**Hand-over after the visit to the vegetable grower**

The grower can't find hands for picking lettuce, cabbage and similar heads. He wants a two-armed harvesting robot on its own stand, with its crates beside it. It will first work trial beds and be shown at fairs. Later machines go on his field system. We expect to build ten a year.

What it must do:
- Pick heads of up to 1.2 kg with either hand. Shapes vary by crop, and nobody wants to change tools between crops.
- The middle of a head is 200 mm above the soil and 300 mm in front of the shoulders. It should clear 850 mm of row without the stand being moved, and get from one end of that to the other within 6 s.
- Fill two Euro crates, 600 × 400 × 300 mm, carried on the stand.
- Find the heads itself.
- Accept his own tools too: ISO 9409-1-31.5-4-M5 at each wrist.

Limits:
- Stand no longer than 1.65 m, arms aside. No more than 100 kg without crates. It may not be anchored to the floor, and must not tip with both arms loaded and stretched.
- Supply from his field machine: 24 V behind a 20 A fuse, plus a 24 V, 2 A control line and a reset button on his desk.
- Dust all day, and a light shower now and then.
- An emergency stop within reach at each end. The arms must not fall when it is pressed, and a trapped person must be freed without restarting the machine.

Cost aim: €30,000 to build.

We are a small machine builder. We and our regular suppliers mill, turn, weld, cut and bend sheet, cast, mould plastics and rubber, print in several plastics, extrude, forge, and make and populate circuit boards.

The designer's answer:

**Where the shoulders can stand**

I start from the plant. With the shoulder axis 819 mm above the soil, a head's middle lies 619 mm lower and 300 mm forward. That is 688 mm in a straight line. I choose 240 mm from shoulder bend to elbow, 297 mm from elbow to wrist and 122 mm from wrist to flange: 659 mm, and 729 mm to the middle of the palm.

A fixed torso would be cheapest. But a roll drive and a bend joint in line put each shoulder's bend axis 328 mm from the robot's middle. At that height and distance an arm has only √(729² − 619² − 300²) = 241 mm left sideways. So 174 mm of row in the middle is out of reach of both arms. Longer arms would close the gap, but every millimetre is paid for in shoulder torque. I let the torso travel instead. Its 964 mm run puts a shoulder in front of every head in an 850 mm row and brings both crates close, so the arms only lift, turn and drop.

**Hanging a torso on a dirty rail**

Ball-rail guides would be stiffer, but soil ruins them and they want machined seats. I use a 10 mm round aluminium bar, welded to the upper edge of the folded crate carrier. Two grooved polyurethane tyres run on it. Two acetal rollers lean on the wall about 235 mm lower. Both arms stretched and loaded pull less than 116 Nm about the rail (an estimate), so those rollers take less than 116 / 0.235 = 494 N together. A keeper reaches under the wall with three more rollers, so the torso can neither lift nor swing out. Their sleeves are bored 2 mm off centre, which takes up the errors of a welded carrier.

An arm stretched sideways unloads the far wheel, so both are driven. At 65 rpm on a 60 mm rolling diameter they give 204 mm/s: 850 mm takes 4.2 s plus the ramps. Each motor's 1.25 Nm makes 42 N at the rail; I count on 75 N for the pair. The worm can be driven backward, so a person can push the dead carriage away.

The pull goes through three knees behind the wall into the crate bearers. The middle knee's bearer is a solid 30 mm bar: 116 Nm on 4,500 mm³ is 26 MPa, and about 33 MPa across its M8 threads. The other seven are tube.

**Standing without anchors**

The torso hangs in front of its foot, because the picking ground begins there. Forward, the loaded arms tip the stand with an estimated 97 Nm. Five steel blocks of 8.2 kg sit in the plinth's rear corner, 327 mm behind the front edge, and give 41 × 9.81 × 0.327 = 132 Nm of the 167 Nm that hold it. Without them it would fall. A longer foot would be lighter but would lie on the crop.

**Twelve joints, two drives**

Stretched level, 2 kg of hand and crop ask 2 × 9.81 × 0.72 = 14 Nm of the shoulder bend. The arm beyond it, about 4.5 kg centred 0.35 m out, adds 15 Nm. At the plant the arm hangs steeply and needs less than half of that. I choose a drive of 25 Nm rated and 38 Nm peak for the first three joints, and one of 3 and 7 Nm for the last three. So a level, fully stretched arm runs above its rating and below its peak. That is allowed for seconds.

Each drive is a flat brushless motor with a 50:1 polymer strain wave gear. A two-stage planetary is tougher, but longer, and hard to make hollow. I want it hollow: power and CAN run from board to board through 12 mm and 8 mm tubes on the axes, where leaves can't catch them. On the arms, only the wrist cameras' thin leads run outside, tied behind them. The feed cable hangs in a loop between pedestal and torso.

The three large joints get spring-applied brakes. 1 Nm on the rotor holds 50 Nm at the output. The wrist joints have none; a relay shorts their windings and they sink slowly.

**Shells for ten robots**

Ten robots need forty large joint housings a year. Moulds or dies can't be paid off on that, and milling such hollow shapes from solid would eat the cost aim. I have them sintered from PA12 powder, with wells, cable bridges and screw posts built in. Both arms use the same bend modules, turned round on the left arm, so no mirrored housings are needed. The price is stiffness: under 25 Nm across the axis I estimate 10 mrad in a housing and 11 mrad in its yoke, or 14 mm at the flange from the shoulder bend alone. The cameras must correct for that.

The hood and belly are too large for our powder machine. They are printed from ASA filament, which also stands the sun. Frame parts that locate wheels and drives are 6061 plate with milled seats. Counterweights aside, the stand is mostly 3 mm 5052 sheet, bent and welded.

**A hand for unlike heads**

A two-jaw gripper is cheaper but needs jaws for each crop. I give each hand four fingers and a thumb, on six linear actuators with self-locking screws, so a grip holds without power. A steel link curls the tip along with the first segment, which saves five more actuators per hand. At mid-stroke 100 N acts 7 mm from the knuckle. Since the tip curls as well, its end moves as if on a lever of about 105 mm: 100 × 7 / 105 = 7 N. The link's short cranks magnify play to an estimated 8 mm at the tip; a grip takes that up.

Two stereo cameras sit in the chest, one looking forward and down, one at the soil. Another sits over each hand, but the hand hides the grasp from it. It helps on the approach, and the chest cameras must guide the pick.

**Stopping, building, servicing**

A stop station sits at each end of the carrier. Two relays in series cut the drives, and the brakes drop. Holding the station's second button lifts the brakes while the drives stay dead, so the arms sink slowly and can be pushed aside.

The counterweights go in while the pedestal lies on its back. The torso runs onto the rail from the end. Then the keeper rollers are fitted from behind and set, and the buffers follow. Each arm is built outward from the shoulder, with the cable threaded before its plugs are housed. The covers go on after the arms, and come off first for service. The sheets over the windows in the rail's wall come last, just before the crates: as the arms are drawn, the drive of the right shoulder's bend goes in through an open window. In every drive the second shaft bearing is pressed on by both rings at once, so no press force passes the balls.

**Check against the brief**

- Head position: met, 385 mm forward at 200 mm height against 300.
- Row: met, 964 mm of travel; about 4.5 s for 850 mm, against 6 s.
- 1.2 kg: met by the arm's drives for picks, not for holding; the grip is to be tested. In a plain pinch the thumb's 8 N against the fingers needs friction of 1.2 × 9.81 / (2 × 8) = 0.74, more than wet leaves promise, so the fingers must also reach under the head; whether they can has to be worked out first. With the wrist level, crop and hand ask about 3.6 Nm of the first two wrist joints, before the wrist's own weight, against 3 rated and 7 peak.
- Varied crops and finding the heads: to be tested.
- Cutting the stalks: missed. Lettuce and cabbage are cut, not pulled, and the model has no knife; a guarded blade and its drive must be added.
- Two crates: room met, 11 mm behind the hood when centred, 7 mm when pushed forward in the guides; the drop over their rims is to be tested.
- Tool flange: met, four M5 threads on a 31.5 mm circle round a 20 mm pilot.
- Length: met, 1,470 mm over the stop buttons, against 1,650.
- Mass: met, 90 kg estimated, against 100.
- Tipping: met on estimated masses, 1.7 times forward; to be tested.
- Supply: met at rating, 18 A. One arm at peak, at 12.2 A instead of 7.3 A, brings the total to 18 + 4.9 = 23 A, and both together bring it to 28 A, so the software must limit the whole draw to 20 A and slow the arms when they ask for more; that limit has yet to be shown. Control line: met, 1.3 A of 2 A; the reset button has its own pin in the inlet.
- Dust and shower: dust to be tested; the shower is missed on the arms and hands and to be tested on the torso. The wrist covers are closed: a dozen 5.4 mm vents in each would cool the motor, but let rain in above its board. The joints have only dust bands, and each palm, with its circuit board, is open at the thumb. Before outdoor work each turning gap of the arms needs a lip seal, and the hands' boards, plugs, actuators and cameras must be splash-proof; room for the seals has to be worked out, and drag and motor heat then have to be tested.
- Stop: met in function at the large joints, whose brakes hold 50 Nm against 29. Loaded wrists sink; how fast has to be worked out, and if it amounts to a fall they need brakes too. Release: met for arms and carriage, missed for the hands, whose self-locking screws keep their grip without power. Before release each hand actuator needs a catch that frees its rod by hand, under load and without tools; room for it has to be worked out. The relays are not certified safety relays, so for work near people the stop is missed. Certified ones must replace them before anyone works near the robot; their circuit and the room for it have to be worked out. The windows in the rail's wall are 156 mm high and, left open, would let a hand in behind the moving torso. Two 3 mm sheets, screwed on from the crates' side, close them and add 1.5 kg.
- Cost: not costed; the parts and assembly have to be priced against the €30,000. Printed shells, two drive sizes, common arm modules and the plain rail serve it.

None of the changes that this list still calls for is in the model yet: it has the dust bands, the unprotected hands without catches or knives, and the uncertified relays.

design.py (build123d, millimetres) builds the pieces and their assembly, and ends with product, the parts list, where each made piece names the folder of its shop programs. Part 1 of 4:

FILE: design.py
"""Two-arm vegetable harvesting torso, riding on a crate carrier that stands on a pedestal."""
import math
from bisect import bisect
from collections import defaultdict
from itertools import accumulate
from types import SimpleNamespace as Sizes

from build123d import *


# ---------------------------------------------------------------- stand
SHEET, BEND_R = 3, 4
CARRIER_X, CARRIER_LENGTH, CARRIER_WIDTH = -90, 1360, 466
CARRIER_Z, CARRIER_CHAMFER, CARRIER_LEDGE, WALL_TOP = 599, 32, 25, 868
RAIL_Y, RAIL_Z, RAIL_D = 18, 884, 10
WINDOWS_X, WINDOW_PITCH, WINDOW_LENGTH, WINDOW_HEIGHT, WINDOW_Z = -60, 666, 556, 156, 754
WINDOW_SHEET_SIZE, WINDOW_SHEET_CORNER, WINDOW_SCREWS = (590, 180), (240, -34), ((140, 84), (140, -84), (286, 0))  # from the window's middle; the corner clears a limit magnet
SPLICE_PITCH, SPLICE_DROP = 1144, 13  # bolts that take the next length of carrier on the field machine
STRINGER, STRINGER_Y = 20, 48
BEARER_Z = CARRIER_Z + SHEET + STRINGER
BEARER, BEARER_WALL, BEARER_CORNER, BEARER_LENGTH = 30, 2, 1, 436
BEARER_XS, BOLTED_BEARERS, BUFFER_BEARERS = (-732, -594, -440, -178, -80, 197, 474, 560), (2, 4), (1, 6)
MAIN_BEARER, MAIN_THREAD = BOLTED_BEARERS[1], 19  # the solid one, and the depth of its two M8 threads
BEARER_SIDE_YS, BUFFER, BUFFER_Z = (85, 145, 205), (20, 15), 607
STATION, STATION_Z, STATION_BUTTONS, STATION_SOCKET = (110, 48, 45), 626, 50, -15  # a stop and a brake release button on each end bearer
KNEES, KNEE_DEPTH, KNEE_FOOT = ((0, 1), (4, 1), (7, 1)), 27, 110  # behind the rail's wall: bearer and its side
PEDESTAL_X, PEDESTAL_WIDTH, PEDESTAL_DEPTH, PEDESTAL_CHAMFER = -245, 520, 206, 40
HEXAGONS, HEXAGON_FLATS = ((-106, 141), (-48, 230), (116, 139)), 78
HEAD_PLATE, HEAD_T, HEAD_BOLT_Y, HAND_HOLE = (540, 270), 5, 120, (220, 120)
HEAD_Z = BEARER_Z - HEAD_T
PLINTH_X, PLINTH_LENGTH, PLINTH_FRONT, PLINTH_DEPTH, PLINTH_HEIGHT, PLINTH_FOOT = -385, 830, 120, 360, 160, 40
COUNTERWEIGHT, COUNTERWEIGHT_SCREWS, COUNTERWEIGHT_THREAD = (50, 140, 150), (-50, 50), 20
COUNTERWEIGHTS, COUNTERWEIGHT_PITCH, COUNTERWEIGHT_AT = 5, 52, (-263, 77)  # along the plinth's back wall
PLINTH_END_INSET = 8
FEED_HOLE, STOP_CABLE_HOLE, STOP_CABLE_D = (192, 385), (-35, 438), 7  # in a pedestal half's face and side
CRATE, CRATE_XS, CRATE_Y, SPARE_CRATE = (600, 400, 300), (-455, 197), 245, (-300, 1200)  # Euro footprint
CRATE_INSET, CRATE_WALL, CRATE_STEP, CRATE_RIBS = 14, 2.5, 80, (256, 280, 297.5)
CRATE_GUIDES, CRATE_GUIDE = (554, 380), ((0, 0), (16, 0), (16, 22), (9, 22), (0, 10))  # four lugs round each crate, outside its corner ribs
CRATE_GRIPS, VENT_PITCH, VENT_ROWS = (220, 446), 26, (26, 60, 99, 130, 161, 192, 223)

# ---------------------------------------------------------------- torso
SKIN, SEAM, BEAD = 3, 0.2, 0.05  # BEAD: how far a filament print stands proud
FLANK_X, TORSO_BACK, CHEST_EDGE_Y, CHEST_MID_Y, CHEST_BULGE = 164, -3, -165, -196, (82, -187)
WAIST_Z, COLLAR_Z, LIP, BOTTOM_Z, BOTTOM_X, BOTTOM_EDGE_Y, BOTTOM_MID_Y, BOTTOM_BULGE = 752, 879, 7, 575, 92, -58, -112, (52, -97)
CHEST_SCREWS, CHEST_SEAT_Y, UPPER_POD_SEAT, LOWER_POD_SEAT = ((156, 861), (156, 772)), -161, -184, -164
HOOD_BACK, HUMP_X, SKIRT = 34, 117, (2.5, 4)  # the skirt stands out and hangs over the collar
HUMP = ((-164, 40, 4), (-140, 44, 23), (-100, 47, 56), (-50, 51, 92), (-15, 54, 108), (10, 56, 111), (HOOD_BACK, 56, 106))  # y, half width, height
CREST = ((-184, 70, 4), (-150, 84, 21), (-105, 92, 45), (-40, 94, 75), (5, 94, 90), (HOOD_BACK, 94, 92))
UPPER_POD, UPPER_POD_HALF = ((-170, 830), (-195, 827), (-215, 784), (-203, 762), (-170, 756)), 75
LOWER_POD, LOWER_POD_HALF = ((-120, 746), (-189, 746), (-189, 676), (-120, 676)), 71
POD_SCREW_X, UPPER_POD_SCREW_Z, LOWER_POD_SCREW_Z, POD_WINDOW, EYE_PITCH, EYE_D = 62, 800, 715, 104, 38, 7
# frame and carriage
PLATE, PLATE_FRONT, PLATE_BOTTOM = 10, -27, 662
PLATE_BACK = PLATE_FRONT + PLATE
PLATE_OUTLINE = ((42, 579.5), (42, PLATE_BOTTOM), (118, PLATE_BOTTOM), (157, 758), (157, 905), (145, 950), (90, 950), (72, 915), (40, 915))
FLANK_SCREWS, BELLY_SCREWS, HOOD_SCREWS = ((150, 775), (150, 860)), ((112, 680), (136, 738)), ((149, 897), (30, 905))
SHOULDER_BOLT_ZS, SHOULDER_PLATE_HEIGHT, SHOULDER_PLATE_FRONT = (-40, 0, 40), 112, -160
SHOULDER_DOWEL_ZS, DOWEL_SEAT = (-20, 20), 3.98
PRESS = 0.01  # interference of a ball bearing, on its shaft and in its seat
BRACE, BRACE_SCREW_ZS, BRACE_TOP, BRACE_FOLD_Z, BRACE_FOOT_Z, BRACE_TONGUE = 2, (-48, 48), 875, 746, 705, 70
CAMERA_TILT, CAMERA_RISE, LOWER_CAMERA_Y, EYE_HOLE = 30, 47, -172, 9
BAR_CAMERA, BAR_CAMERA_SCREWS, BAR_CAMERA_PORT = (90, 25, 25), 45, ((39, 0, 0), (0, 0, -1), (0, 1, 0))  # port: mouth, way out, row
WHEEL_ROOT, WHEEL_D, WHEEL_WIDTH, WHEEL_RIM, GROOVE_R = 60, 74, 22, 50, 5.25
AXLE_D, AXLE_END_D, AXLE_END_FLAT, KEY, KEY_Z, KEY_SEAT, KEYWAY = 12, 8, 3.2, (4, 12), 3, 3.5, 7.8  # DIN 6885
WHEEL_Z = RAIL_Z + (RAIL_D + WHEEL_ROOT) / 2
HUB_D, HUB_FLANGE_D, HUB_BOLT_R, HUB_START, HUB_END, HUB_FLANGE = 34, 54, 22, 12, 42, (27, 35)
AXLE_END, CLIP_GROOVE, SLEEVE_BORE = 62, (9, HUB_END, HUB_END + 1.15), 6.6
ROLLER_X, ROLLER_D, ROLLER_LENGTH, ROLLER_BORE, SLEEVE_HEAD = 70, 44, 27, 12, 3
KEEPER_X, KEEPER_Y, KEEPER_D, KEEPER_LENGTH, KEEPER_T, KEEPER_BOLT_XS = 58, 37, 24, 18, 15, (-30, 0, 30)
KEEPER_BORE, KEEPER_THROW, KEEPER_FLATS = 16, 2, 19  # the keeper's sleeves are eccentric, with flats for a spanner
SENSOR_AT, SENSOR_LENGTH, SENSOR_GAP = (110, 714), 42, 3
LIMIT_MAGNET, LIMIT_RUN = (30, 10, 5), 18  # a switch comes over its magnet so far before the buffer
ROLLER_Z = CARRIER_Z + CARRIER_CHAMFER
TRAVEL = [BEARER_XS[k] + side * (BEARER / 2 + PLATE + BUFFER[1] + KEEPER_D / 2) for k, side in zip(BUFFER_BEARERS, (1, -1))]
GEAR_MOTOR_SCREWS, MOTOR_SOCKET = ((-14, 22), (14, 22), (0, -32)), (-5, -100, 16)  # of the left motor
FEED_D, USB_D, PLATE_TIE, BELLY_GLAND, LEAD_HOLES, LEAD_TIE = 11, 3, (82, 705), (60, -68), ((-58, 648), (-38, 648)), (-12, -24)
LEAD_HOLE_X, LEAD_HOLE_D = -120, 15
FLANK_TIE, MOTOR_TIE = (-45, 760), (75, 800)
POWER_BOARD, POWER_BOARD_HOLES, POWER_BOARD_Z, POWER_POST = (130, 100), (120, 90), 845, 7
COMPUTER, COMPUTER_SCREWS, COMPUTER_Z = (110, 90, 38), (122, 70), 718

# ---------------------------------------------------------------- arms
SHOULDER_Y, SHOULDER_Z, A1_FACE, A2_X = -104, 819, 169, 328
UPPER_ARM, FOREARM, A4_FACE, A6_FACE, CRANK = 240, 297, 155, 122, 30
POSE = {"right": (-54, 65, 69, -4, -6, 86), "left": (54, -42, -81, 14, -13, -79)}
RANGES = ((-179, 179), (-80, 140), (-80, 140), (-179, 179), (-95, 95), (-179, 179))
RATIO, JOINT_SPEED, BOARD = 50, 45, 1.6
REBATE_D, SHOULDER_BAND, FOREARM_BAND = 101, (106, 14), (107, 19)
PRINT_PLAY, PILOT_PLAY, PEG_D = 0.5, 0.3, 5  # on the diameter: of a sliding seat, and of a pilot, pin or bonded band
TAPER = ((0, 51.5), (16, 51), (37, 47), (60, 41), (78, 37.6), (88, 37))  # from the A4 face: distance, radius
TUBE_SEAM, WRIST_SEAMS, FLANGE_BAND = 5.5, (6, 22), (79, 4.5, 18.5)
# Output faces have the holes and pilot of ISO 9409-1-63-4-M6 and ISO 9409-1-31.5-4-M5. The drives, measured from that face
LARGE = Sizes(name="105", d=105, case=(5, 23), brim=25, race_d=90, out_d=84, out_t=10, spline_d=68, flex_bore=65, wave=(12, 20),
              bolt_r=48.75, bolts=6, bolt_turn=30, bolt_hole=4.5, pilot=3.1, bolt="TAPPING 3.9x38",
              out_r=31.5, out_m=6, out_pitch=1, centre_d=40, out_screw="ISO7380 M6x16", web=7,
              seat=29, hub_d=38, hub_top=41, bearing="6804", shaft_d=20, shaft_bore=16, collar_d=23, flat=9.2, tube_d=15, tube_bore=12,
              stator_d=64, bell_d=73, bell_top=44.5, lead_r=39.5, board_z=63, board_d=68, post_r=30, post_m=3, post="Standoff M3x7", post_screw="ISO7045 M3x5",
              end_d=18, end_z=50, track_r=24.5, chip_r=10.9,
              watts=40, rated=25, peak=38, grams=dict(case=190, race=40, out=150, flex=40, wave=90, stator=170, rotor=140, track=7, magnet=7))
SMALL = Sizes(name="80", d=74, case=(4, 18), brim=20, race_d=60, out_d=56, out_t=8, spline_d=46.5, flex_bore=44, wave=(8.5, 16),
              bolt_r=33.25, bolts=4, bolt_turn=45, bolt_hole=3.4, pilot=2.3, bolt="TAPPING 2.9x32",
              out_r=15.75, out_m=5, out_pitch=0.8, centre_d=20, out_screw="ISO7380 M5x12", web=4.5,
              seat=23, hub_d=27, hub_top=34, bearing="6802", shaft_d=15, shaft_bore=12, collar_d=17.5, flat=6.9, tube_d=11, tube_bore=8,
              stator_d=41, bell_d=47, bell_top=37, lead_r=26.5, board_z=45, board_d=59, post_r=26.3, post_m=2.5, post="Standoff M2.5x22", post_screw="ISO7045 M2.5x6",
              end_d=15, end_z=37, track_r=21, chip_r=8.2,
              watts=10, rated=3, peak=7, grams=dict(case=80, race=15, out=65, flex=18, wave=35, stator=55, rotor=50, track=6, magnet=4.7))
WASHER = (12, 6.4, 0, 1.6)
BEARINGS = {"6804": (20, 32, 7), "6802": (15, 24, 5), "6001": (12, 28, 8)}
SPIGOT, COLLAR, ENCODER_GAP, LEAD_TURN, POST_TURN, TUBE_EDGE, POLES = 2, 1.5, 2, 90, 30, 0.3, 14
TRACK_WIDTH, TRACK_T, TRACK_SEAT, TAIL_ROOM, MAGNET_GAP = 3, 2.5, 1.3, 4, 0.8  # TAIL_ROOM: from the board down to the encoder hub, for solder tails of 2
OUTPUT_MAGNET, TUBE_STEPS, TUBE_FLANGE = 4, (0.6, 1.5), (3, 2.5, 3.5)  # the cable tube's shank and magnet seat are thinner, and its flange is wider, by so much
BRAKE_Z, BRAKE_TOP, BRAKE_D, BRAKE_BORE, PILLAR_R, PILLAR_TURN, BRAKE_LEAD_TURN = 45, 56, 68, 34, 40.5, 60, 215
GUIDE_WALL, GUIDE_BRIDGE_R, GUIDE_TIE_Z, BUNDLES = 1.1, 10.5, 8, (4.8, 2.9)  # cable guides, and the heavy and the light bus across
# Bend joints: z is the joint's axis, the neck points to -x. Neck rows: x, half width, half height. Dome rows: z, radius, tail.
ELBOW = Sizes(drive=LARGE, title="Joint", neck=102, r=52, wall=4, face=-20, band=(114, -14, 1.5), sweep=58, split=28, cap_post=11, bulkhead=8, mouth=30,
              screws=(40, 70), screw="TAPPING 3.9x22", hole=4.3, well=8.4, pilot=3.1, boss=16, ring_bore=88, ties=((-78, 6), (-28, -27)),
              neck_rows=((-102, 52, 52), (-90, 52, 52), (-76, 49.5, 51.5), (-62, 42, 50.5), (-48, 32, 49), (-38, 24, 46)),
              barrel=((2, 56.5, 58), (15, 55, 69), (28, 53, 76)),
              cover=((28, 53, 76), (38, 52, 76), (46, 50.5, 75), (52, 47, 71), (56, 39, 62), (58.5, 25, 43), (59.5, 8, 16)),
              dish=((-27, 55, 70), (-21, 56, 65), (-14.6, 56, 58)),
              cap=((27, 55, 70), (36, 52, 69), (44, 45, 64), (50, 32, 50), (52.5, 10, 18)),
              cover_r=40.5, cover_screws=3, cover_turn=0, cover_seat=45, cap_r=43, cap_turns=(90, 0, -90), heel=39, tunnel=(12, 10), lid_screw="TAPPING 3.5x13", lid=(3.9, 2.8, 8, 11))
WRIST = Sizes(drive=SMALL, title="Wrist", neck=54, r=37, wall=2.5, face=-22, band=(80, -24, -13), sweep=41, split=20, cap_post=8.5, bulkhead=5, mouth=24,
              screws=(22, 60), screw="TAPPING 2.9x16", hole=3.2, well=6, pilot=2.3, boss=13, ring_bore=60.5, ties=((-34.7, 20), (-15, -26.5)),
              neck_rows=((-54, 37, 37), (-47, 37, 37), (-39, 33.5, 36.5), (-30, 25, 35), (-24, 18, 32)),
              barrel=((-13, 39.3, 39.3), (4, 39.3, 39.3), (20, 39, 39)),
              cover=((20, 39, 39), (32, 39, 39), (42, 37.5, 37.5), (48.5, 33, 33), (53, 21, 21), (55, 6, 6)),
              dish=((-26.5, 38.5, 46), (-25.5, 38.7, 46), (-24.5, 38.7, 46)),
              cap=((26.5, 38.5, 46), (33, 36.5, 47), (39, 30, 44), (42, 20, 32), (43, 6, 10)),
              cover_r=33, cover_screws=2, cover_turn=90, cover_seat=20, cap_r=27, cap_turns=(90, -90), heel=23, tunnel=(7, 6.5), lid_screw="TAPPING 2.2x6.5", lid=(2.5, 1.75, 5.4, 5.4))
COVER_TILT, COLLAR_WALL, NECK_FILLET, HAUNCH, PLUG_ROOM = 11.5, 6, 3, 12, (62, 22)  # the large cover's seam rises toward the neck, which so keeps its full depth
TIE_BRIDGE, TAPER_TIE = 3.4, TAPER[-2]  # bridges for cable ties: their height, and the one behind the forearm
YOKE_WELL, YOKE_WELLS = (11, 6, 2.5), (((-75, 0, 51.5), (0, 0, 1)), ((-72, 46.5, -12), (0.4, 1, -0.1)), ((-72, -46.5, -12), (0.4, -1, -0.1)))  # place and way out
ZERO_MARK = ((-53, 10), (-52, 21), (-48.5, 21), (-50, 8))  # a nose under the forearm

# ---------------------------------------------------------------- hands: x from the flange, z out of the back of the hand
BRACKET_T, BRACKET_WIDTH, BRACKET_KNEE, BRACKET_LEG, BRACKET_ANGLE = 6, 48, 70, 52, 56
CUFF_D, CUFF_END, CUFF_SCREW_X, CUFF_SEAT = 45, 14, 10.5, 24.5
CUBE_CAMERA, CUBE_CAMERA_SCREWS, CUBE_CAMERA_ALONG, CUBE_CAMERA_PORT = (42, 42, 23), 20, 30, ((-21, 0, 10), (-1, 0, 0), (0, 1, 0))
BRACKET_TIE, PALM_TIE = 6, (32, -2.5)
PALM = ((6, -25, 25, -25, 25, (2, 2)), (14, -26, 26, -26, 25, (2, 2.1)), (28, -36, 36, -29, 22.5, (2.2, 3.2)), (44, -40.5, 40.5, -25.5, 19.5, (2.5, 3)),
        (62, -41.5, 41.5, -20.5, 17, (2.8, 4)), (76, -41, 41, -18.5, 15, (3.3, 6)), (84, -40, 40, -17.5, 13, (4, 6)))
PALM_WALL, PALM_SPLIT, PALM_CUFF = 2, 2, 15.8
KNUCKLE_X, KNUCKLE_Z, FINGER_PITCH, FINGER_WIDTH, KNUCKLE_R, PHALANX, TIP, THUMB_TIP = 95, 3, 19.5, 17.6, 9, 34, 41, 30
FINGERS = ("index", "middle finger", "ring finger", "little finger")
FINGER_YS = [FINGER_PITCH * k for k in (1.5, 0.5, -0.5, -1.5)]
SWING_AT, SWING_POSE, THUMB_AT, THUMB_ANGLE = (28, 28, -7), 71, (57, -52), 32
THUMB_SLEEVE = ((-67, -7, 7, -9, 2), (-55, -10, 10, -17.5, 8), (-32, -10.5, 10.5, -21, 11), (-11, -10.5, 10.5, -21, 11))
THUMB_WINDOW = ((-9.5, -40), (22, -40), (22, -2.5), (9.5, 6), (9.5, 15), (-9.5, 15))  # in the palm's side, from the swing's axis
# finger mechanism, from the knuckle pin
LUG, FORK, SLIT, LINK_T, PIN_D, PIN_PLAY = 9, 9.6, 1.6, 1.2, 2, 0.05
PIN_RIDGE = 2.1  # the pins are grooved, to ISO 8743 and ISO 8745: their ridges bite into a drilled hole of 2 H11
ROD_DROP, ROD_D, LEVER, LEVER_ANGLE, LINK_CRANK, LINK_ANGLE = 7, 4.5, 9.4, 40, 4.5, 50
BLOCK, FOOT_Z, FOOT_TOP, FOOT_END, FOOT_SCREWS, FOOT_SEAT = (-16, -10), -17.5, -14.3, -30, (-27, -20.5), -20.5
ACTUATOR_D, ACTUATOR_LENGTHS, ACTUATOR_CAP, NOSE_M, NOSE_PITCH = 14, {"Actuator": 42, "Swing actuator": 40}, (11, 4), 7, 0.5
TROUGH = ACTUATOR_D + 0.4
HAND_BOARD, HAND_BOARD_X, HAND_BOARD_Z, HAND_BOARD_T, HAND_POST_X = (27, 66), 64.5, 4.5, 1.2, 69
HAND_SOCKET_YS = [side * y for side in (1, -1) for y in (1.5 * FINGER_PITCH, FINGER_PITCH, 10.5)[::side]]

# ---------------------------------------------------------------- sockets and their nets
HEAVY_BUS = ["CANH", "CANL", "+24V_B", "FREE", None, "+24V", "+24V", "GND", "GND", "+24V_W"]
LIGHT_BUS, PHASES = ["+24V", "GND", "CANH", "CANL"], ["U", "V", "W"]
POWER_SOCKETS = {"J1": ("feed", (46, -43), ["VBAT", "GND"]),
                 "J2": ("right arm", (-42, 33), ["CANH_R", "CANL_R", "BRAKES_R", "FREE", None, "+24V_R", "+24V_R", "GND", "GND"]),
                 "J3": ("left arm", (9, 33), ["CANH_L", "CANL_L", "BRAKES_L", "FREE", None, "+24V_L", "+24V_L", "GND", "GND"]),
                 "J4": ("computer", (42, 33), ["+24V_PC", "GND", "CANH_R", "CANL_R", "CANH_L", "CANL_L", "RUNNING"]),
                 "J5": ("left wheel", (-12, 33), ["+24V_C", "GND", "CANH_L", "CANL_L", "LIMIT_L", "LIMIT_R"]),
                 "J6": ("right wheel", (-12, 42), ["+24V_C", "GND", "CANH_R", "CANL_R", "LIMIT_L", "LIMIT_R"]),
                 "J7": ("left limit", (60, -32), ["+24V_C", "GND", "LIMIT_L"]),
                 "J8": ("right limit", (-60, -32), ["+24V_C", "GND", "LIMIT_R"]),
                 "J9": ("stop circuit", (25, -44), ["RESET", "STOP_A", "STOP_B", "RELEASE"])}


def polar(r, degrees):
    return r * math.cos(math.radians(degrees)), r * math.sin(math.radians(degrees))


def circle_of(r, count, first=0):
    return [polar(r, first + 360 * k / count) for k in range(count)]


def corners(width, height):
    return [(sx * width / 2, sy * height / 2) for sx, sy in ((1, 1), (-1, 1), (-1, -1), (1, -1))]


def both_sides(points):
    return [(side * x, y) for side in (1, -1) for x, y in points]


LINK_ANCHOR, LINK_TAIL = polar(LINK_CRANK, LINK_ANGLE), polar(LINK_CRANK, -LINK_ANGLE)
LINK_LENGTH = math.hypot(PHALANX, 2 * LINK_ANCHOR[1])
STROKE = 2 * ROD_DROP * math.tan(math.radians(LEVER_ANGLE))
BEND_RADIUS = (UPPER_ARM / 2 / math.cos(math.radians(CRANK)) - ELBOW.neck) / math.tan(math.radians(CRANK))
SHOULDER_PLATE_X = A1_FACE - LARGE.seat - PLATE / 2
ALONG_X, ALONG_Z = Plane.YZ, Plane.XY  # sketches of (y, z) and (x, y)
ALONG_Y = Plane.XZ  # sketches of (x, z)
THUMB_FRAME = Plane((*THUMB_AT, 0), x_dir=(*polar(1, THUMB_ANGLE - 90), 0), z_dir=(*polar(1, THUMB_ANGLE), 0))
BRACKET_LEG_FRAME = Plane((0, 0, BRACKET_KNEE), x_dir=(0, 1, 0), z_dir=(polar(1, BRACKET_ANGLE)[0], 0, -polar(1, BRACKET_ANGLE)[1]))


# ================================================================ features
def level(plane, at):
    """The sketch plane at that coordinate along its axis."""
    return plane.offset(-at if plane is ALONG_Y else at)


def pull(sketch, plane, start, end, mode=Mode.ADD):
    """Extrudes a flat sketch between two coordinates along the plane's axis."""
    way = level(plane, end).origin - level(plane, start).origin
    return extrude(level(plane, start) * sketch, amount=way.length, dir=way.normalized(), mode=mode)


def posts(points, d, start, end, plane=ALONG_Z, mode=Mode.ADD):
    with BuildSketch() as rounds:
        with Locations(*points):
            Circle(d / 2)
    pull(rounds.sketch, plane, start, end, mode)


def holes(points, d, start, end, plane=ALONG_Z):
    posts(points, d, start, end, plane, Mode.SUBTRACT)


def disc(d, start, end, plane=ALONG_Z):
    posts([(0, 0)], d, start, end, plane)


def bore(d, start, end, plane=ALONG_Z):
    holes([(0, 0)], d, start, end, plane)


def prism(points, start, end, plane=ALONG_Z, radius=0, mode=Mode.ADD):
    with BuildSketch() as outline:
        Polygon(*points, align=None)
        if radius:
            fillet(outline.vertices(), radius)
    pull(outline.sketch, plane, start, end, mode)


def block(xs, ys, zs, mode=Mode.ADD, radius=0, plane=ALONG_Z):
    prism([(xs[0], ys[0]), (xs[1], ys[0]), (xs[1], ys[1]), (xs[0], ys[1])], *zs, plane, radius, mode)


def pocket(xs, ys, zs, radius=0, plane=ALONG_Z):
    block(xs, ys, zs, Mode.SUBTRACT, radius, plane)


def turned(points, mode=Mode.ADD, plane=ALONG_Z):
    """Revolves an outline of (radius, height) about the plane's axis."""
    with BuildSketch(Plane(plane.origin, plane.x_dir, -plane.y_dir)) as outline:
        Polygon(*points, align=None)
    revolve(outline.sketch, Axis(plane.origin, plane.z_dir), mode=mode)


def ring(outside, inside, start, end, edge=0):
    a, b = inside / 2, outside / 2
    turned([(a + edge, start), (b - edge, start), (b, start + edge), (b, end - edge), (b - edge, end), (a + edge, end), (a, end - edge), (a, start + edge)]
           if edge else [(a, start), (b, start), (b, end), (a, end)])


def folded(points, thickness=SHEET, radius=BEND_R):
    """Section of a bent sheet. The points follow one face, with the metal on their left."""
    spots = [Vector(p) for p in points]
    ways = [(b - a).normalized() for a, b in zip(spots, spots[1:])]
    lefts = [Vector(-w.Y, w.X) for w in ways]
    other = [p + (a + b) * (thickness / (1 + a.dot(b))) for p, a, b in zip(spots, lefts[:1] + lefts, lefts + lefts[-1:])]
    with BuildSketch() as cut:
        Polygon(*spots, *other[::-1], align=None)
        for k in range(1, len(spots) - 1):
            outer, inner = (spots[k], other[k]) if ways[k - 1].cross(ways[k]).Z > 0 else (other[k], spots[k])
            fillet(cut.vertices().sort_by_distance(inner)[0], radius)
            fillet(cut.vertices().sort_by_distance(outer)[0], radius + thickness)
    return cut.sketch


def section(x, y0, y1, z0, z1, above, below):
    """The outline across X at x, widest at z = 0. above, below: 2 is an ellipse, 6 nearly square."""
    y, half, edges = (y0 + y1) / 2, (y1 - y0) / 2, []
    for high, power in ((z1, above), (z0, below)):
        turns = [k * math.pi / 400 for k in range(401)]
        rise = [abs(math.sin(t)) ** (2 / power) if 0 < k < 400 else 0 for k, t in enumerate(turns)]
        fine = [(x, y + half * math.copysign(abs(math.cos(t)) ** (2 / power), math.cos(t)), high * r) for t, r in zip(turns, rise)]
        run = [0, *accumulate(math.dist(a, b) for a, b in zip(fine, fine[1:]))]
        spots = [(bisect(run, s := run[-1] * k / 12) - 1, s) for k in range(1, 12)]
        inner = [Vector(fine[i]) + (Vector(fine[i + 1]) - Vector(fine[i])) * ((s - run[i]) / (run[i + 1] - run[i])) for i, s in spots]
        ways = [Vector(0, 0, math.copysign(run[-1] / 12, way * high)) for way in (1, -1)]
        edges.append(Edge.make_spline([Vector(fine[0]), *inner, Vector(fine[-1])], ways, parameters=list(range(13)), scale=False))
    return Wire(edges)


def even(rows, count):
    """Rows at even steps, on curves that pass through the given ones and never overshoot them."""
    steps = [math.hypot(b[0] - a[0], max(abs(v - u) for u, v in zip(a[1:5], b[1:5]))) for a, b in zip(rows, rows[1:])]
    rates = [[(v - u) / h for u, v in zip(a, b)] for a, b, h in zip(rows, rows[1:], steps)]
    slopes = [rates[0], *([2 * p * q / (p + q) if p * q > 0 else 0 for p, q in zip(a, b)] for a, b in zip(rates, rates[1:])), rates[-1]]
    out = []
    for i in range(count):
        s, k = i * sum(steps) / (count - 1), 0
        while k < len(steps) - 1 and s > steps[k]:
            s, k = s - steps[k], k + 1
        t, h = s / steps[k], steps[k]
        out.append([(1 + 2 * t) * (1 - t) ** 2 * a + t * (1 - t) ** 2 * h * p + t * t * (3 - 2 * t) * b + t * t * (t - 1) * h * q
                    for a, b, p, q in zip(rows[k], rows[k + 1], slopes[k], slopes[k + 1])])
    return out


def body(rows, wall=0.0, at=Plane.XY, full=2):
    """A smooth solid along X through rows (x, y0, y1, z0, z1, fullness); with wall, the room inside it."""
    rows = [(*r[:5], *(r[5] if len(r) > 5 else (full, full))) for r in rows]
    near = [(rows[max(k - 1, 0)], rows[min(k + 1, len(rows) - 1)]) for k in range(len(rows))]
    rows = [(r[0], *(r[i] + wall * math.hypot(1, (b[i] - a[i]) / (b[0] - a[0])) * (1 if i % 2 else -1) for i in range(1, 5)), *r[5:]) for r, (a, b) in zip(rows, near)]
    return Solid.make_loft([at * section(*r) for r in even(rows, 3 * len(rows) - 4)])


def dome(rows, wall=0.0, up=1):
    """A solid along z through egg-shaped rows (z, radius, tail toward -x); with wall, the room inside it. up=-1 hangs it downward."""
    if wall:
        slants = [math.atan2(rows[k - 1][1] - rows[min(k + 1, len(rows) - 1)][1], rows[min(k + 1, len(rows) - 1)][0] - rows[k - 1][0]) for k in range(1, len(rows))]
        rows = [(rows[0][0] - 1, rows[0][1] - wall, rows[0][2] - wall),
                *((z - wall * math.sin(s), r - wall * math.cos(s), tail - wall * math.cos(s)) for (z, r, tail), s in zip(rows[1:], slants))]
    return body([(z, -r, r, -tail, r) for z, r, tail in rows], at=Plane((0, 0, 0), x_dir=(0, 0, up), z_dir=(1, 0, 0)))


def egg(radius, tail):
    with BuildSketch() as outline:
        Ellipse(tail, radius) if tail > radius else Circle(radius)
        split(bisect_by=Plane.YZ, keep=Keep.BOTTOM)
        Circle(radius)
    return outline.sketch


def mirrored(part, plane):
    with BuildPart() as other:
        add(part)
        mirror(about=plane, mode=Mode.REPLACE)
    return other.part


# ================================================================ stand
RAIL_RISE = (RAIL_Y + RAIL_Z - WALL_TOP) / 2 - RAIL_D / 2 / math.sqrt(2)
WALL_SECTION = ((RAIL_RISE, WALL_TOP + RAIL_RISE), (0, WALL_TOP), (0, ROLLER_Z), (CARRIER_CHAMFER, CARRIER_Z), (CARRIER_CHAMFER + CARRIER_LEDGE, CARRIER_Z))
PEDESTAL_SECTION = [(side * x, y) for side in (-1, 1) for x, y in
                    ((PEDESTAL_WIDTH / 2, 0), (PEDESTAL_WIDTH / 2, PEDESTAL_CHAMFER - PEDESTAL_DEPTH / 2), (PEDESTAL_WIDTH / 2 - PEDESTAL_CHAMFER, -PEDESTAL_DEPTH / 2))[::-side]]
PLINTH_SECTION = [(side * y, z) for side in (1, -1) for y, z in
                  ((PLINTH_DEPTH / 2 + PLINTH_FOOT, SHEET), (PLINTH_DEPTH / 2, SHEET), (PLINTH_DEPTH / 2, PLINTH_HEIGHT))[::side]]
PLINTH_END = [(side * y, z) for side in (1, -1) for y, z in
              ((PLINTH_DEPTH / 2 - SHEET, 8), (PLINTH_DEPTH / 2 - SHEET, PLINTH_HEIGHT - 8), (PLINTH_DEPTH / 2 - 8, PLINTH_HEIGHT - SHEET))[::side]]
WINDOW, WINDOW_SHEET = ([(side * x, side * z) for side in (1, -1) for x, z in
                         (((length - height) / 2, -height / 2), (length / 2, 0), ((length - height) / 2, height / 2))]
                        for length, height in ((WINDOW_LENGTH, WINDOW_HEIGHT), WINDOW_SHEET_SIZE))
SPLICE_FACE = Plane((WINDOWS_X - CARRIER_X, SPLICE_DROP, ROLLER_Z - SPLICE_DROP), x_dir=(1, 0, 0), z_dir=(0, -1, -1))
COUNTERWEIGHT_XS = [COUNTERWEIGHT_AT[0] + (k - (COUNTERWEIGHTS - 1) / 2) * COUNTERWEIGHT_PITCH for k in range(COUNTERWEIGHTS)]
COUNTERWEIGHT_HOLES = [(x, COUNTERWEIGHT_AT[1] + z) for x in COUNTERWEIGHT_XS for z in COUNTERWEIGHT_SCREWS]
BEARER_HOLES = [(0, HEAD_BOLT_Y), (0, -HEAD_BOLT_Y)]
BEARER_SIDE_HOLES = [(y - CARRIER_WIDTH / 2, 0) for y in BEARER_SIDE_YS]
BACK_ROLLER_Y = STRINGER_Y + (STRINGER + KEEPER_D) / 2
LUG_SCREWS = [(y, BEARER_Z + BEARER / 2) for y in BEARER_SIDE_YS[:2]]
STATION_Y = sum(BEARER_SIDE_YS[1:]) / 2
BEARER_TIE_HOLES = [(0, STATION_Y - CARRIER_WIDTH / 2 + side * 5) for side in (1, -1)]
STATION_SCREWS = [(y - STATION_Y, BEARER_Z + BEARER / 2 - STATION_Z) for y in BEARER_SIDE_YS[1:]]


def make_carrier_wall():
    """Side of the crate carrier. The front one's upper flange carries the rail."""
    with BuildPart() as wall:
        pull(folded(WALL_SECTION), ALONG_X, -CARRIER_LENGTH / 2, CARRIER_LENGTH / 2)
        with BuildSketch(Plane.XZ):
            with Locations((WINDOWS_X - CARRIER_X, WINDOW_Z)), GridLocations(WINDOW_PITCH, 0, 2, 1):
                Polygon(*WINDOW, align=None)
        extrude(amount=2 * SHEET, both=True, mode=Mode.SUBTRACT)
        holes(both_sides([(SPLICE_PITCH / 2, 0)]), 9, -SHEET, 0, SPLICE_FACE)
        holes([(WINDOWS_X - CARRIER_X + side * WINDOW_PITCH / 2 + x, WINDOW_Z + z) for side in (-1, 1) for x, z in both_sides(WINDOW_SCREWS)], 2.5, 0, SHEET, ALONG_Y)
    return wall.part


def make_window_sheet():
    """Closes a window in the rail's wall, so that no hand gets in behind the moving torso. One corner is cut away for the limit magnet"""
    (length, height), (x, z) = WINDOW_SHEET_SIZE, WINDOW_SHEET_CORNER
    with BuildPart() as sheet:
        prism(WINDOW_SHEET, -SHEET / 2, SHEET / 2, ALONG_Y)
        pocket((x, length), (-height, z), (-SHEET, SHEET), plane=ALONG_Y)
        holes(both_sides(WINDOW_SCREWS), 2.9, -SHEET / 2, SHEET / 2, ALONG_Y)
    return sheet.part


def make_rail():
    with BuildPart() as rail:
        disc(RAIL_D, -CARRIER_LENGTH / 2, CARRIER_LENGTH / 2, ALONG_X)
    return rail.part


def square_tube(size, length, plane):
    with BuildSketch() as tube:
        RectangleRounded(size, size, BEARER_CORNER)
        Rectangle(size - 2 * BEARER_WALL, size - 2 * BEARER_WALL, mode=Mode.SUBTRACT)
    pull(tube.sketch, plane, -length / 2, length / 2)


def make_stringer():
    """Lies on a wall's ledge, under the bearers; the carriage's back roller runs behind the front one"""
    with BuildPart() as stringer:
        square_tube(STRINGER, CARRIER_LENGTH, ALONG_X)
    return stringer.part


def make_bearer():
    with BuildPart() as bearer:
        square_tube(BEARER, BEARER_LENGTH, ALONG_Y)
        holes(BEARER_HOLES, 9, -BEARER, 0)
        holes(BEARER_HOLES, 16, 0, BEARER)  # the screws' heads pass the opposite wall
        holes(BEARER_SIDE_HOLES, 4.5, 0, BEARER, ALONG_X)
        holes(BEARER_SIDE_HOLES, 9, -BEARER, 0, ALONG_X)
        holes(BEARER_TIE_HOLES, 4.5, -BEARER, BEARER)
    return bearer.part


def make_main_bearer():
    """Takes the torso's overturning moment from the middle knee into the pedestal: 116 Nm, 26 MPa. Its threads are blind, in the pressed side"""
    with BuildPart() as bearer:
        block((-BEARER / 2, BEARER / 2), (-BEARER_LENGTH / 2, BEARER_LENGTH / 2), (-BEARER / 2, BEARER / 2))
        tapped(BEARER_HOLES, 8, MAIN_THREAD, -BEARER / 2, 1, ALONG_Z)
    return bearer.part


def make_crate_guide():
    """Leads a crate in, and holds it by its wall and a corner rib"""
    with BuildPart() as guide:
        prism(CRATE_GUIDE, -PLATE / 2, PLATE / 2, ALONG_X)
    return guide.part


def make_buffer_lug():
    """Holds a buffer square in the way of the carriage's back roller"""
    front, back, foot = BACK_ROLLER_Y - 10, LUG_SCREWS[1][0] + 10, BUFFER_Z - 10
    with BuildPart() as lug:
        prism([(front, foot), (front + 24, foot), (back, BEARER_Z), (back, BEARER_Z + BEARER - 2), (front, BEARER_Z + BEARER - 2)], -PLATE / 2, PLATE / 2, ALONG_X, 2)
        holes(LUG_SCREWS, 4, -PLATE, PLATE, ALONG_X)
        holes([(BACK_ROLLER_Y, BUFFER_Z)], 6, -PLATE, PLATE, ALONG_X)
    return lug.part


def make_wall_knee():
    """Stands behind a web of the rail's wall and takes the carriage's pull down into a bearer"""
    floor, back = BEARER_Z, SHEET + KNEE_DEPTH
    chamfer_leg = CARRIER_CHAMFER - STRINGER - SHEET * (2 - math.sqrt(2))
    with BuildPart() as knee:
        prism([(SHEET, WALL_TOP - 4), (SHEET, floor + chamfer_leg), (SHEET + chamfer_leg, floor), (KNEE_FOOT, floor), (KNEE_FOOT, floor + BEARER - 2),
               (back + 16, floor + BEARER - 2), (back, floor + BEARER + 14), (SHEET + 12, WALL_TOP - 4)], -PLATE / 2, PLATE / 2, ALONG_X, BEND_R + 1)
    return knee.part


def make_pedestal_half():
    with BuildPart() as half:
        pull(folded(PEDESTAL_SECTION), ALONG_Z, 0, HEAD_Z - PLINTH_HEIGHT)
        with BuildSketch(Plane.XZ.offset(PEDESTAL_DEPTH / 2)):
            with Locations(*HEXAGONS):
                RegularPolygon(HEXAGON_FLATS / 2, 6, major_radius=False, rotation=30)
        extrude(amount=-SHEET, mode=Mode.SUBTRACT)
        holes([FEED_HOLE], 20.5, -PEDESTAL_DEPTH / 2, 0, ALONG_Y)  # the feed's gland in front, the supply inlet behind
        holes([STOP_CABLE_HOLE], 16.5, -PEDESTAL_WIDTH / 2, 0, ALONG_X)
    return half.part


def make_head_plate():
    with BuildPart() as plate:
        with BuildSketch():
            RectangleRounded(*HEAD_PLATE, 10)
            RectangleRounded(*HAND_HOLE, 30, mode=Mode.SUBTRACT)
            with Locations(*[(BEARER_XS[k] - PEDESTAL_X, 0) for k in BOLTED_BEARERS]), GridLocations(0, 2 * HEAD_BOLT_Y, 1, 2):
                Circle(4.5, mode=Mode.SUBTRACT)
        extrude(amount=HEAD_T)
    return plate.part


def make_plinth():
    with BuildPart() as plinth:
        pull(folded(PLINTH_SECTION), ALONG_X, -PLINTH_LENGTH / 2, PLINTH_LENGTH / 2)
        holes(COUNTERWEIGHT_HOLES, 9, PLINTH_DEPTH / 2 - SHEET, PLINTH_DEPTH / 2, ALONG_Y)
    return plinth.part


def make_plinth_end():
    with BuildPart() as end:
        prism(PLINTH_END, -SHEET / 2, SHEET / 2, ALONG_X)
    return end.part


def make_counterweight():
    """8.2 kg, in the plinth's corner that lies furthest from the torso. Both arms, loaded and stretched, tip the stand forward with 97 Nm,
    and it holds with 167; at the far end of the rail, with a full crate there, 176 Nm stand against 330. Sawn from flat bar"""
    thickness, length, height = COUNTERWEIGHT
    with BuildPart() as weight:
        block((-thickness / 2, thickness / 2), (-length, 0), (-height / 2, height / 2))
        holes([(0, z) for z in COUNTERWEIGHT_SCREWS], 8, -COUNTERWEIGHT_THREAD, 0, ALONG_Y)
    return weight.part


def vented_wall(length, height, columns):
    """A crate wall with rows of S-shaped vents."""
    with BuildLine() as vent:
        for side in (1, -1):
            Spline(*[(side * x, side * y) for x, y in ((0, -14), (-5.5, -7), (-3, 1), (1, 8), (0, 14))])
    vents = [Pos((k - (columns - 1) / 2) * VENT_PITCH, z) * vent.wire() for k in range(columns) for z in VENT_ROWS]
    return Face(Pos(0, height / 2) * Wire.make_rect(length, height), vents)


def make_crate():
    length, width, height = CRATE
    grip_z, grip_h = (CRATE_RIBS[0] + height) / 2, height - CRATE_RIBS[0] - 2
    with BuildPart() as crate:
        for z, inset in ((CRATE_STEP, CRATE_INSET / 2), *((z, 0) for z in CRATE_RIBS)):
            with BuildSketch(Plane.XY.offset(z)):
                RectangleRounded(length - 2 * inset, width - 2 * inset, 12)
            extrude(amount=CRATE_WALL)
        with BuildSketch():  # corner ribs
            with GridLocations(length - 64, 0, 2, 1):
                Rectangle(CRATE_WALL, width)
            with GridLocations(0, width - 64, 1, 2):
                Rectangle(length, CRATE_WALL)
        extrude(amount=height)
        with BuildSketch(Plane.XZ):  # ribs round the grips
            with Locations((0, grip_z)):
                SlotOverall(CRATE_GRIPS[1], grip_h + 1)
                SlotOverall(CRATE_GRIPS[1] - 2 * CRATE_WALL, grip_h + 1 - 2 * CRATE_WALL, mode=Mode.SUBTRACT)
                SlotOverall(CRATE_GRIPS[0], grip_h)
        extrude(amount=width / 2, both=True)
        with BuildSketch(Plane.XZ):
            with Locations((0, grip_z)):
                SlotOverall(CRATE_GRIPS[0] - 2 * CRATE_WALL, grip_h - 2 * CRATE_WALL)
        extrude(amount=width / 2, both=True, mode=Mode.SUBTRACT)
        x, y = length / 2 - CRATE_INSET, width / 2 - CRATE_INSET
        pocket((-x, x), (-y, y), (0, height))
        with BuildSketch():
            Rectangle(2 * x, 2 * y)
            with GridLocations(2 * VENT_PITCH, 4 * VENT_PITCH, 10, 3):
                Rectangle(16, 90, mode=Mode.SUBTRACT)
        extrude(amount=CRATE_WALL)
        sides = [Plane.XZ.rotated((0, 0, turn)).offset(out) * vented_wall(2 * half, height, columns)
                 for turn, out, half, columns in ((0, y, x, 19), (180, y, x, 19), (90, x, y - CRATE_WALL, 11), (270, x, y - CRATE_WALL, 11))]
        extrude(sides, amount=-CRATE_WALL, clean=False)
    return crate.part


# ================================================================ torso shells; each is drawn for the +x side, which is the robot's left
def plan(inset=0.0, bottom=False):
    """The torso from above, with its keel in the middle: at the chest, or at the bottom of the belly."""
    x, edge, middle, (bulge_x, bulge_y) = (BOTTOM_X, BOTTOM_EDGE_Y, BOTTOM_MID_Y, BOTTOM_BULGE) if bottom else (FLANK_X, CHEST_EDGE_Y, CHEST_MID_Y, CHEST_BULGE)
    back = TORSO_BACK + max(inset, 0)
    with BuildSketch() as outline:
        with BuildLine():
            Polyline((inset - x, edge + inset), (inset - x, back), (x - inset, back), (x - inset, edge + inset))
            for side in (1, -1):
                ThreePointArc((side * (x - inset), edge + inset), (side * bulge_x, bulge_y + inset), (0, middle + inset))
        make_face()
    return outline.sketch


def chest_body(inset=0.0):
    with BuildPart() as solid:
        pull(plan(inset), ALONG_Z, WAIST_Z, COLLAR_Z)
    return solid.part


def belly_body(inset=0.0):
    with BuildPart() as solid:
        loft([Pos(0, 0, BOTTOM_Z) * plan(inset, bottom=True).face(), Pos(0, 0, WAIST_Z) * plan(inset).face()], ruled=True)
    return solid.part


def frame_lugs(points, reach, short=0.0):
    """Lugs that lie on the carriage plate and take its screws from behind."""
    with BuildPart() as lugs:
        for x, z in points:
            block((x - 6, x + reach[0]), (PLATE_FRONT - 14, PLATE_FRONT - short), (z - 6, z + reach[1]))
    return lugs.part


def make_flank_left():
    with BuildPart() as flank:
        block((FLANK_X - SKIN, FLANK_X), (CHEST_SEAT_Y, TORSO_BACK), (WAIST_Z + SEAM, COLLAR_Z))
        for x, z in CHEST_SCREWS:
            block((x - 5, FLANK_X), (CHEST_SEAT_Y, CHEST_EDGE_Y + 16), (z - 5, z + 5))
        add(frame_lugs(FLANK_SCREWS, (12, 6)))
        holes([(SHOULDER_Y, SHOULDER_Z)], LARGE.d + 2, FLANK_X - 20, FLANK_X, ALONG_X)
        holes([(FLANK_TIE[0] + side * 4, FLANK_TIE[1]) for side in (1, -1)], 4, FLANK_X - SKIN, FLANK_X, ALONG_X)  # for a cable tie
        holes(CHEST_SCREWS, 5, CHEST_EDGE_Y, CHEST_EDGE_Y + 13, ALONG_Y)
        holes(FLANK_SCREWS, ELBOW.pilot, PLATE_FRONT - 14, PLATE_FRONT, ALONG_Y)
    return flank.part

def make_chest_left():
    with BuildPart() as chest:
        add(chest_body())
        add(chest_body(SKIN), mode=Mode.SUBTRACT)
        for x, z in CHEST_SCREWS:
            block((x - 5, FLANK_X - 1), (CHEST_EDGE_Y, CHEST_SEAT_Y), (z - 5, z + 5))
        pocket((-FLANK_X, FLANK_X), (CHEST_SEAT_Y, 0), (WAIST_Z, COLLAR_Z))
        block((0, SKIN), (CHEST_MID_Y + 2, CHEST_MID_Y + 10), (800, COLLAR_Z))  # flange on which the halves are bonded
        split(bisect_by=Plane.YZ)
        pocket((-1, 0.4), (CHEST_MID_Y - 1, CHEST_MID_Y + 0.6), (WAIST_Z, COLLAR_Z))
        posts([(POD_SCREW_X, UPPER_POD_SCREW_Z)], 10, UPPER_POD_SEAT - 5, UPPER_POD_SEAT, ALONG_Y)
        pocket((0, POD_WINDOW / 2), (CHEST_MID_Y, CHEST_EDGE_Y), (763, 812))
        holes([(POD_SCREW_X, UPPER_POD_SCREW_Z)], WRIST.hole, CHEST_MID_Y, CHEST_EDGE_Y, ALONG_Y)
        holes(CHEST_SCREWS, 4.5, CHEST_MID_Y, 0, ALONG_Y)
        holes(CHEST_SCREWS, 9, CHEST_MID_Y, CHEST_EDGE_Y - 1, ALONG_Y)
    return chest.part


def belly_half():
    with BuildPart() as room:
        add(belly_body(SKIN + 0.5))
        split(bisect_by=Plane.XY.offset(BOTTOM_Z + SKIN))
        add(frame_lugs(BELLY_SCREWS, (40, 6), BEAD), mode=Mode.SUBTRACT)
        holes([(POD_SCREW_X, LOWER_POD_SCREW_Z)], 10, CHEST_MID_Y, LOWER_POD_SEAT - BEAD, ALONG_Y)
    with BuildPart() as belly:
        add(belly_body())
        pull(plan(0.5), ALONG_Z, BOTTOM_Z, WAIST_Z, Mode.INTERSECT)
        add(room.part, mode=Mode.SUBTRACT)
        split(bisect_by=Plane.YZ.offset(SEAM))
        prism(((-175, 670.5), (-148, 680.5), (-160, 736), (-195, 722)), 0, POD_WINDOW / 2, ALONG_X, mode=Mode.SUBTRACT)
        holes([(POD_SCREW_X, LOWER_POD_SCREW_Z)], WRIST.hole, CHEST_MID_Y, -150, ALONG_Y)
        holes(BELLY_SCREWS, ELBOW.pilot, PLATE_FRONT - 14, PLATE_FRONT, ALONG_Y)
    return belly.part


def make_belly_left():
    with BuildPart() as belly:
        add(belly_half())
        holes([BELLY_GLAND], 20.5, BOTTOM_Z, BOTTOM_Z + SKIN)
    return belly.part


def hood_body(wall=0.0):
    along_y = lambda x: Plane((x, 0, COLLAR_Z + 1), x_dir=(0, 1, 0), z_dir=(0, 0, 1))
    with BuildPart() as solid:
        pull(plan(wall - 1 if wall else -SKIRT[0]), ALONG_Z, COLLAR_Z - SKIRT[1] - 2, COLLAR_Z + LIP - wall)
        for rows, x, full in ((HUMP, HUMP_X, 2.4), (CREST, 0, 2.8)):
            add(body([(min(y, HOOD_BACK - wall), -half, half, -20, high) for y, half, high in rows[bool(wall):]], wall, along_y(x), full))
    return solid.part


def make_hood_left():
    """Half of the top cover. Its hump houses a carriage wheel, and its skirt sheds rain past the collar."""
    with BuildPart() as room:
        add(hood_body(SKIN))
        add(frame_lugs(HOOD_SCREWS[:1], (30, 6), BEAD), mode=Mode.SUBTRACT)
        add(frame_lugs(HOOD_SCREWS[1:], (6, 80), BEAD), mode=Mode.SUBTRACT)
        flange = [(y, COLLAR_Z + max(high - 10, 1)) for y, _, high in CREST]  # on which the halves are bonded
        prism([(-220, COLLAR_Z + 1), *flange, (HOOD_BACK, 1000), (-220, 1000)], -SKIN, SKIN, ALONG_X, mode=Mode.SUBTRACT)
    with BuildPart() as hood:
        add(hood_body())
        add(room.part, mode=Mode.SUBTRACT)
        clear, hem = RAIL_Z + RAIL_D / 2 + 4, COLLAR_Z - SKIRT[1]
        prism([(-220, hem), (TORSO_BACK - 1, hem), (RAIL_Y - 6, clear), (60, clear), (60, 800), (-220, 800)], -200, 200, ALONG_X, mode=Mode.SUBTRACT)
        pull(plan(-PRINT_PLAY), ALONG_Z, hem - 1, COLLAR_Z + SEAM, Mode.SUBTRACT)
        with BuildSketch() as line:  # groove along the lip
            add(plan(-SKIRT[0] - 1))
            add(plan(0.5 - SKIRT[0]), mode=Mode.SUBTRACT)
        pull(line.sketch, ALONG_Z, COLLAR_Z + 2.4, COLLAR_Z + 3.4, Mode.SUBTRACT)
        split(bisect_by=Plane.YZ.offset(BEAD))
        holes(HOOD_SCREWS, ELBOW.pilot, PLATE_FRONT - 14, PLATE_FRONT, ALONG_Y)
        for x, z in HOOD_SCREWS:  # notches in the back wall for the driver
            pocket((x - 5, x + 5), (COLLAR_Z, z + 5), (0, HOOD_BACK), 4, ALONG_Y)
    return hood.part


def make_flank_right():
    return mirrored(make_flank_left(), Plane.YZ)


def make_chest_right():
    return mirrored(make_chest_left(), Plane.YZ)


def make_belly_right():
    with BuildPart() as belly:
        add(mirrored(belly_half(), Plane.YZ))
        holes(LEAD_HOLES, LEAD_HOLE_D, -FLANK_X, -BOTTOM_X, ALONG_X)
        holes([(LEAD_TIE[0], LEAD_TIE[1] + side * 4) for side in (1, -1)], 4, BOTTOM_Z, BOTTOM_Z + SKIN)
    return belly.part


def make_hood_right():
    return mirrored(make_hood_left(), Plane.YZ)


def pod(outline, half, edge, wall, screw_z, screw_end, torso):
    """A hollow pod that sits on the torso's skin, with a seam down its middle and two screw bosses."""
    with BuildSketch() as side:
        Polygon(*outline, align=None)
    with BuildSketch() as inside:
        offset(side.sketch, -wall, kind=Kind.INTERSECTION)
    with BuildSketch() as seam:
        offset(side.sketch, 1, kind=Kind.INTERSECTION)
        offset(side.sketch, -0.5, kind=Kind.INTERSECTION, mode=Mode.SUBTRACT)
    with BuildPart() as shell:
        pull(side.sketch, ALONG_X, -half, half)
        fillet([e for e in shell.edges() if abs(e.center().X) > half - 1 and e.center().Y < outline[0][0] - 1], edge)
        pull(inside.sketch, ALONG_X, -POD_WINDOW / 2 - 3, POD_WINDOW / 2 + 3, Mode.SUBTRACT)
        pull(seam.sketch, ALONG_X, -0.4, 0.4, Mode.SUBTRACT)
        add(torso, mode=Mode.SUBTRACT)
        holes(both_sides([(POD_SCREW_X, screw_z)]), WRIST.pilot, screw_end, -150, ALONG_Y)
    return shell.part


def make_upper_pod():
    with BuildPart() as upper:
        add(pod(UPPER_POD, UPPER_POD_HALF, 9, 1.6, UPPER_POD_SCREW_Z, -202, chest_body()))
        holes([(k * EYE_PITCH, 0) for k in (-1, 0, 1)], EYE_HOLE, BAR_CAMERA[2], 40, UPPER_CAMERA)
    return upper.part


def make_lower_pod():
    with BuildPart() as lower:
        add(pod(LOWER_POD, LOWER_POD_HALF, 5, 2.4, LOWER_POD_SCREW_Z, -182, belly_body()))
        pocket((-BAR_CAMERA[0] / 2, BAR_CAMERA[0] / 2), (LOWER_CAMERA_Y - 7, LOWER_CAMERA_Y + 7), (670, 682), radius=5)  # window to the soil
    return lower.part


# ================================================================ carriage and frame
BRACE_FRONT = SHOULDER_PLATE_FRONT - BRACE
TILT_Y, TILT_Z = polar(1, 90 + CAMERA_TILT)
UPPER_CAMERA = Plane((0, BRACE_FRONT + CAMERA_RISE * TILT_Y, BRACE_FOLD_Z + CAMERA_RISE * TILT_Z), x_dir=(1, 0, 0), z_dir=(0, -TILT_Z, TILT_Y))
LOWER_CAMERA = Plane((0, LOWER_CAMERA_Y, BRACE_FOOT_Z), x_dir=(1, 0, 0), z_dir=(0, 0, -1))
BRACE_SECTION = ((BRACE_FRONT + (CAMERA_RISE + 8) * TILT_Y, BRACE_FOLD_Z + (CAMERA_RISE + 8) * TILT_Z), (BRACE_FRONT, BRACE_FOLD_Z),
                 (BRACE_FRONT, BRACE_FOOT_Z + BRACE), (LOWER_CAMERA_Y - 8, BRACE_FOOT_Z + BRACE))
BRACE_WING = ((BRACE_TONGUE / 2, 726), (70, 728), (SHOULDER_PLATE_X + 5, 760), (SHOULDER_PLATE_X + 5, BRACE_TOP), (SHOULDER_PLATE_X - 15, BRACE_TOP),
              (60, 746), (BRACE_TONGUE / 2, 741))
HUB_BOLTS = circle_of(HUB_BOLT_R, 3, 90)
HUBS = both_sides([(HUMP_X, WHEEL_Z)])
PLATE_EDGE = [*PLATE_OUTLINE, *((-x, z) for x, z in PLATE_OUTLINE[::-1])]
KEEPER_Z = CARRIER_Z - KEEPER_D / 2
KEEPER_BOLTS = [(x, KEEPER_Z) for x in KEEPER_BOLT_XS]
SHOULDER_BOLTS = both_sides([(SHOULDER_PLATE_X, SHOULDER_Z + z) for z in SHOULDER_BOLT_ZS])
HUB_SCREWS, HUB_SCREW_WELL, HUB_SCREW_SINK = [(x + u, z + v) for x, z in HUBS for u, v in HUB_BOLTS], 8, 4.5
PLATE_HOLES = {4.5: both_sides([*FLANK_SCREWS, *BELLY_SCREWS, *HOOD_SCREWS, *((x + side * u, z) for (x, z), u in ((MOTOR_TIE, 4.5), (PLATE_TIE, 6)) for side in (-1, 1))]) + HUB_SCREWS,
               6.6: SHOULDER_BOLTS + KEEPER_BOLTS, 12.5: both_sides([SENSOR_AT])}
PLATE_DOWELS = both_sides([(SHOULDER_PLATE_X, SHOULDER_Z + z) for z in SHOULDER_DOWEL_ZS])
PLATE_THREADS = {4: [(x + u, z + v) for x, z in HUBS for u, v in GEAR_MOTOR_SCREWS] + [(u, COMPUTER_Z + v) for u, v in corners(*COMPUTER_SCREWS)],
                 3: [(u, POWER_BOARD_Z + v) for u, v in corners(*POWER_BOARD_HOLES)]}
EDGE_THREAD = 17


def tapped(points, d, depth, mouth, way, plane):
    """Blind threads: the full thread, then the tap drill's run-on with its point."""
    core = {8: 6.8, 6: 5, 4: 3.3}[d] / 2
    for u, v in points:
        frame = Plane(level(plane, mouth).from_local_coords((u, v, 0)), z_dir=(level(plane, mouth + way).origin - level(plane, mouth).origin))
        turned([(0, 0), (d / 2, 0), (d / 2, depth), (core, depth), (core, depth + 3), (0, depth + 3 + 0.6 * core)], Mode.SUBTRACT, frame)


def make_carriage_plate():
    """Back of the torso: it carries wheels, shoulder plates, electronics and shells."""
    with BuildPart() as plate:
        prism(PLATE_EDGE, PLATE_FRONT, PLATE_BACK, ALONG_Y)
        holes(HUB_SCREWS, HUB_SCREW_WELL, PLATE_FRONT, PLATE_FRONT + HUB_SCREW_SINK, ALONG_Y)
        for d, points in (*PLATE_HOLES.items(), *PLATE_THREADS.items(), (DOWEL_SEAT, PLATE_DOWELS), (HUB_D, HUBS)):
            holes(points, d, PLATE_FRONT, PLATE_BACK, ALONG_Y)
        tapped(both_sides([(ROLLER_X, -ROLLER_D / 2)]), 6, EDGE_THREAD, PLATE_BOTTOM, 1, ALONG_Z)
    return plate.part


def make_shoulder_plate():
    """Seat of an A1 drive; x runs from the axis toward the carriage plate."""
    back, front = PLATE_FRONT - SHOULDER_Y, SHOULDER_PLATE_FRONT - SHOULDER_Y
    with BuildPart() as plate:
        block((front, back), (-SHOULDER_PLATE_HEIGHT / 2, SHOULDER_PLATE_HEIGHT / 2), (-PLATE / 2, PLATE / 2))
        Hole(ELBOW.ring_bore / 2)
        with PolarLocations(LARGE.bolt_r, LARGE.bolts, LARGE.bolt_turn):
            Hole(2)
        tapped([(z, 0) for z in SHOULDER_BOLT_ZS], 6, EDGE_THREAD, back, -1, ALONG_X)
        tapped([(z, 0) for z in BRACE_SCREW_ZS], 4, 10, front, 1, ALONG_X)
        for z in SHOULDER_DOWEL_ZS:
            turned([(0, 0), (2, 0), (2, 8.8), (1.9, 9), (0, 10.1)], Mode.SUBTRACT, Plane((back, z, 0), z_dir=(-1, 0, 0)))
    return plate.part


def make_camera_brace():
    """Ties the shoulder plates together in front and carries both chest cameras."""
    with BuildPart() as brace:
        pull(folded(BRACE_SECTION, BRACE, BRACE), ALONG_X, -BRACE_TONGUE / 2, BRACE_TONGUE / 2)
        for side in (1, -1):
            prism([(side * x, z) for x, z in BRACE_WING], BRACE_FRONT, SHOULDER_PLATE_FRONT, ALONG_Y)
        holes(both_sides([(SHOULDER_PLATE_X, SHOULDER_Z + z) for z in BRACE_SCREW_ZS]), 4.5, BRACE_FRONT, SHOULDER_PLATE_FRONT, ALONG_Y)
        for seat in (UPPER_CAMERA, LOWER_CAMERA):
            holes(both_sides([(BAR_CAMERA_SCREWS / 2, 0)]), 3.4, -BRACE - 0.1, 0.1, seat)
    return brace.part


KEEPER_OUTLINE = [(side * x, y) for side in (1, -1) for x, y in
                  ((42, PLATE_BACK), (KEEPER_X + 12, 12), (KEEPER_X + 12, KEEPER_Y), (32, KEEPER_Y), (12, BACK_ROLLER_Y + 10))[::side]]
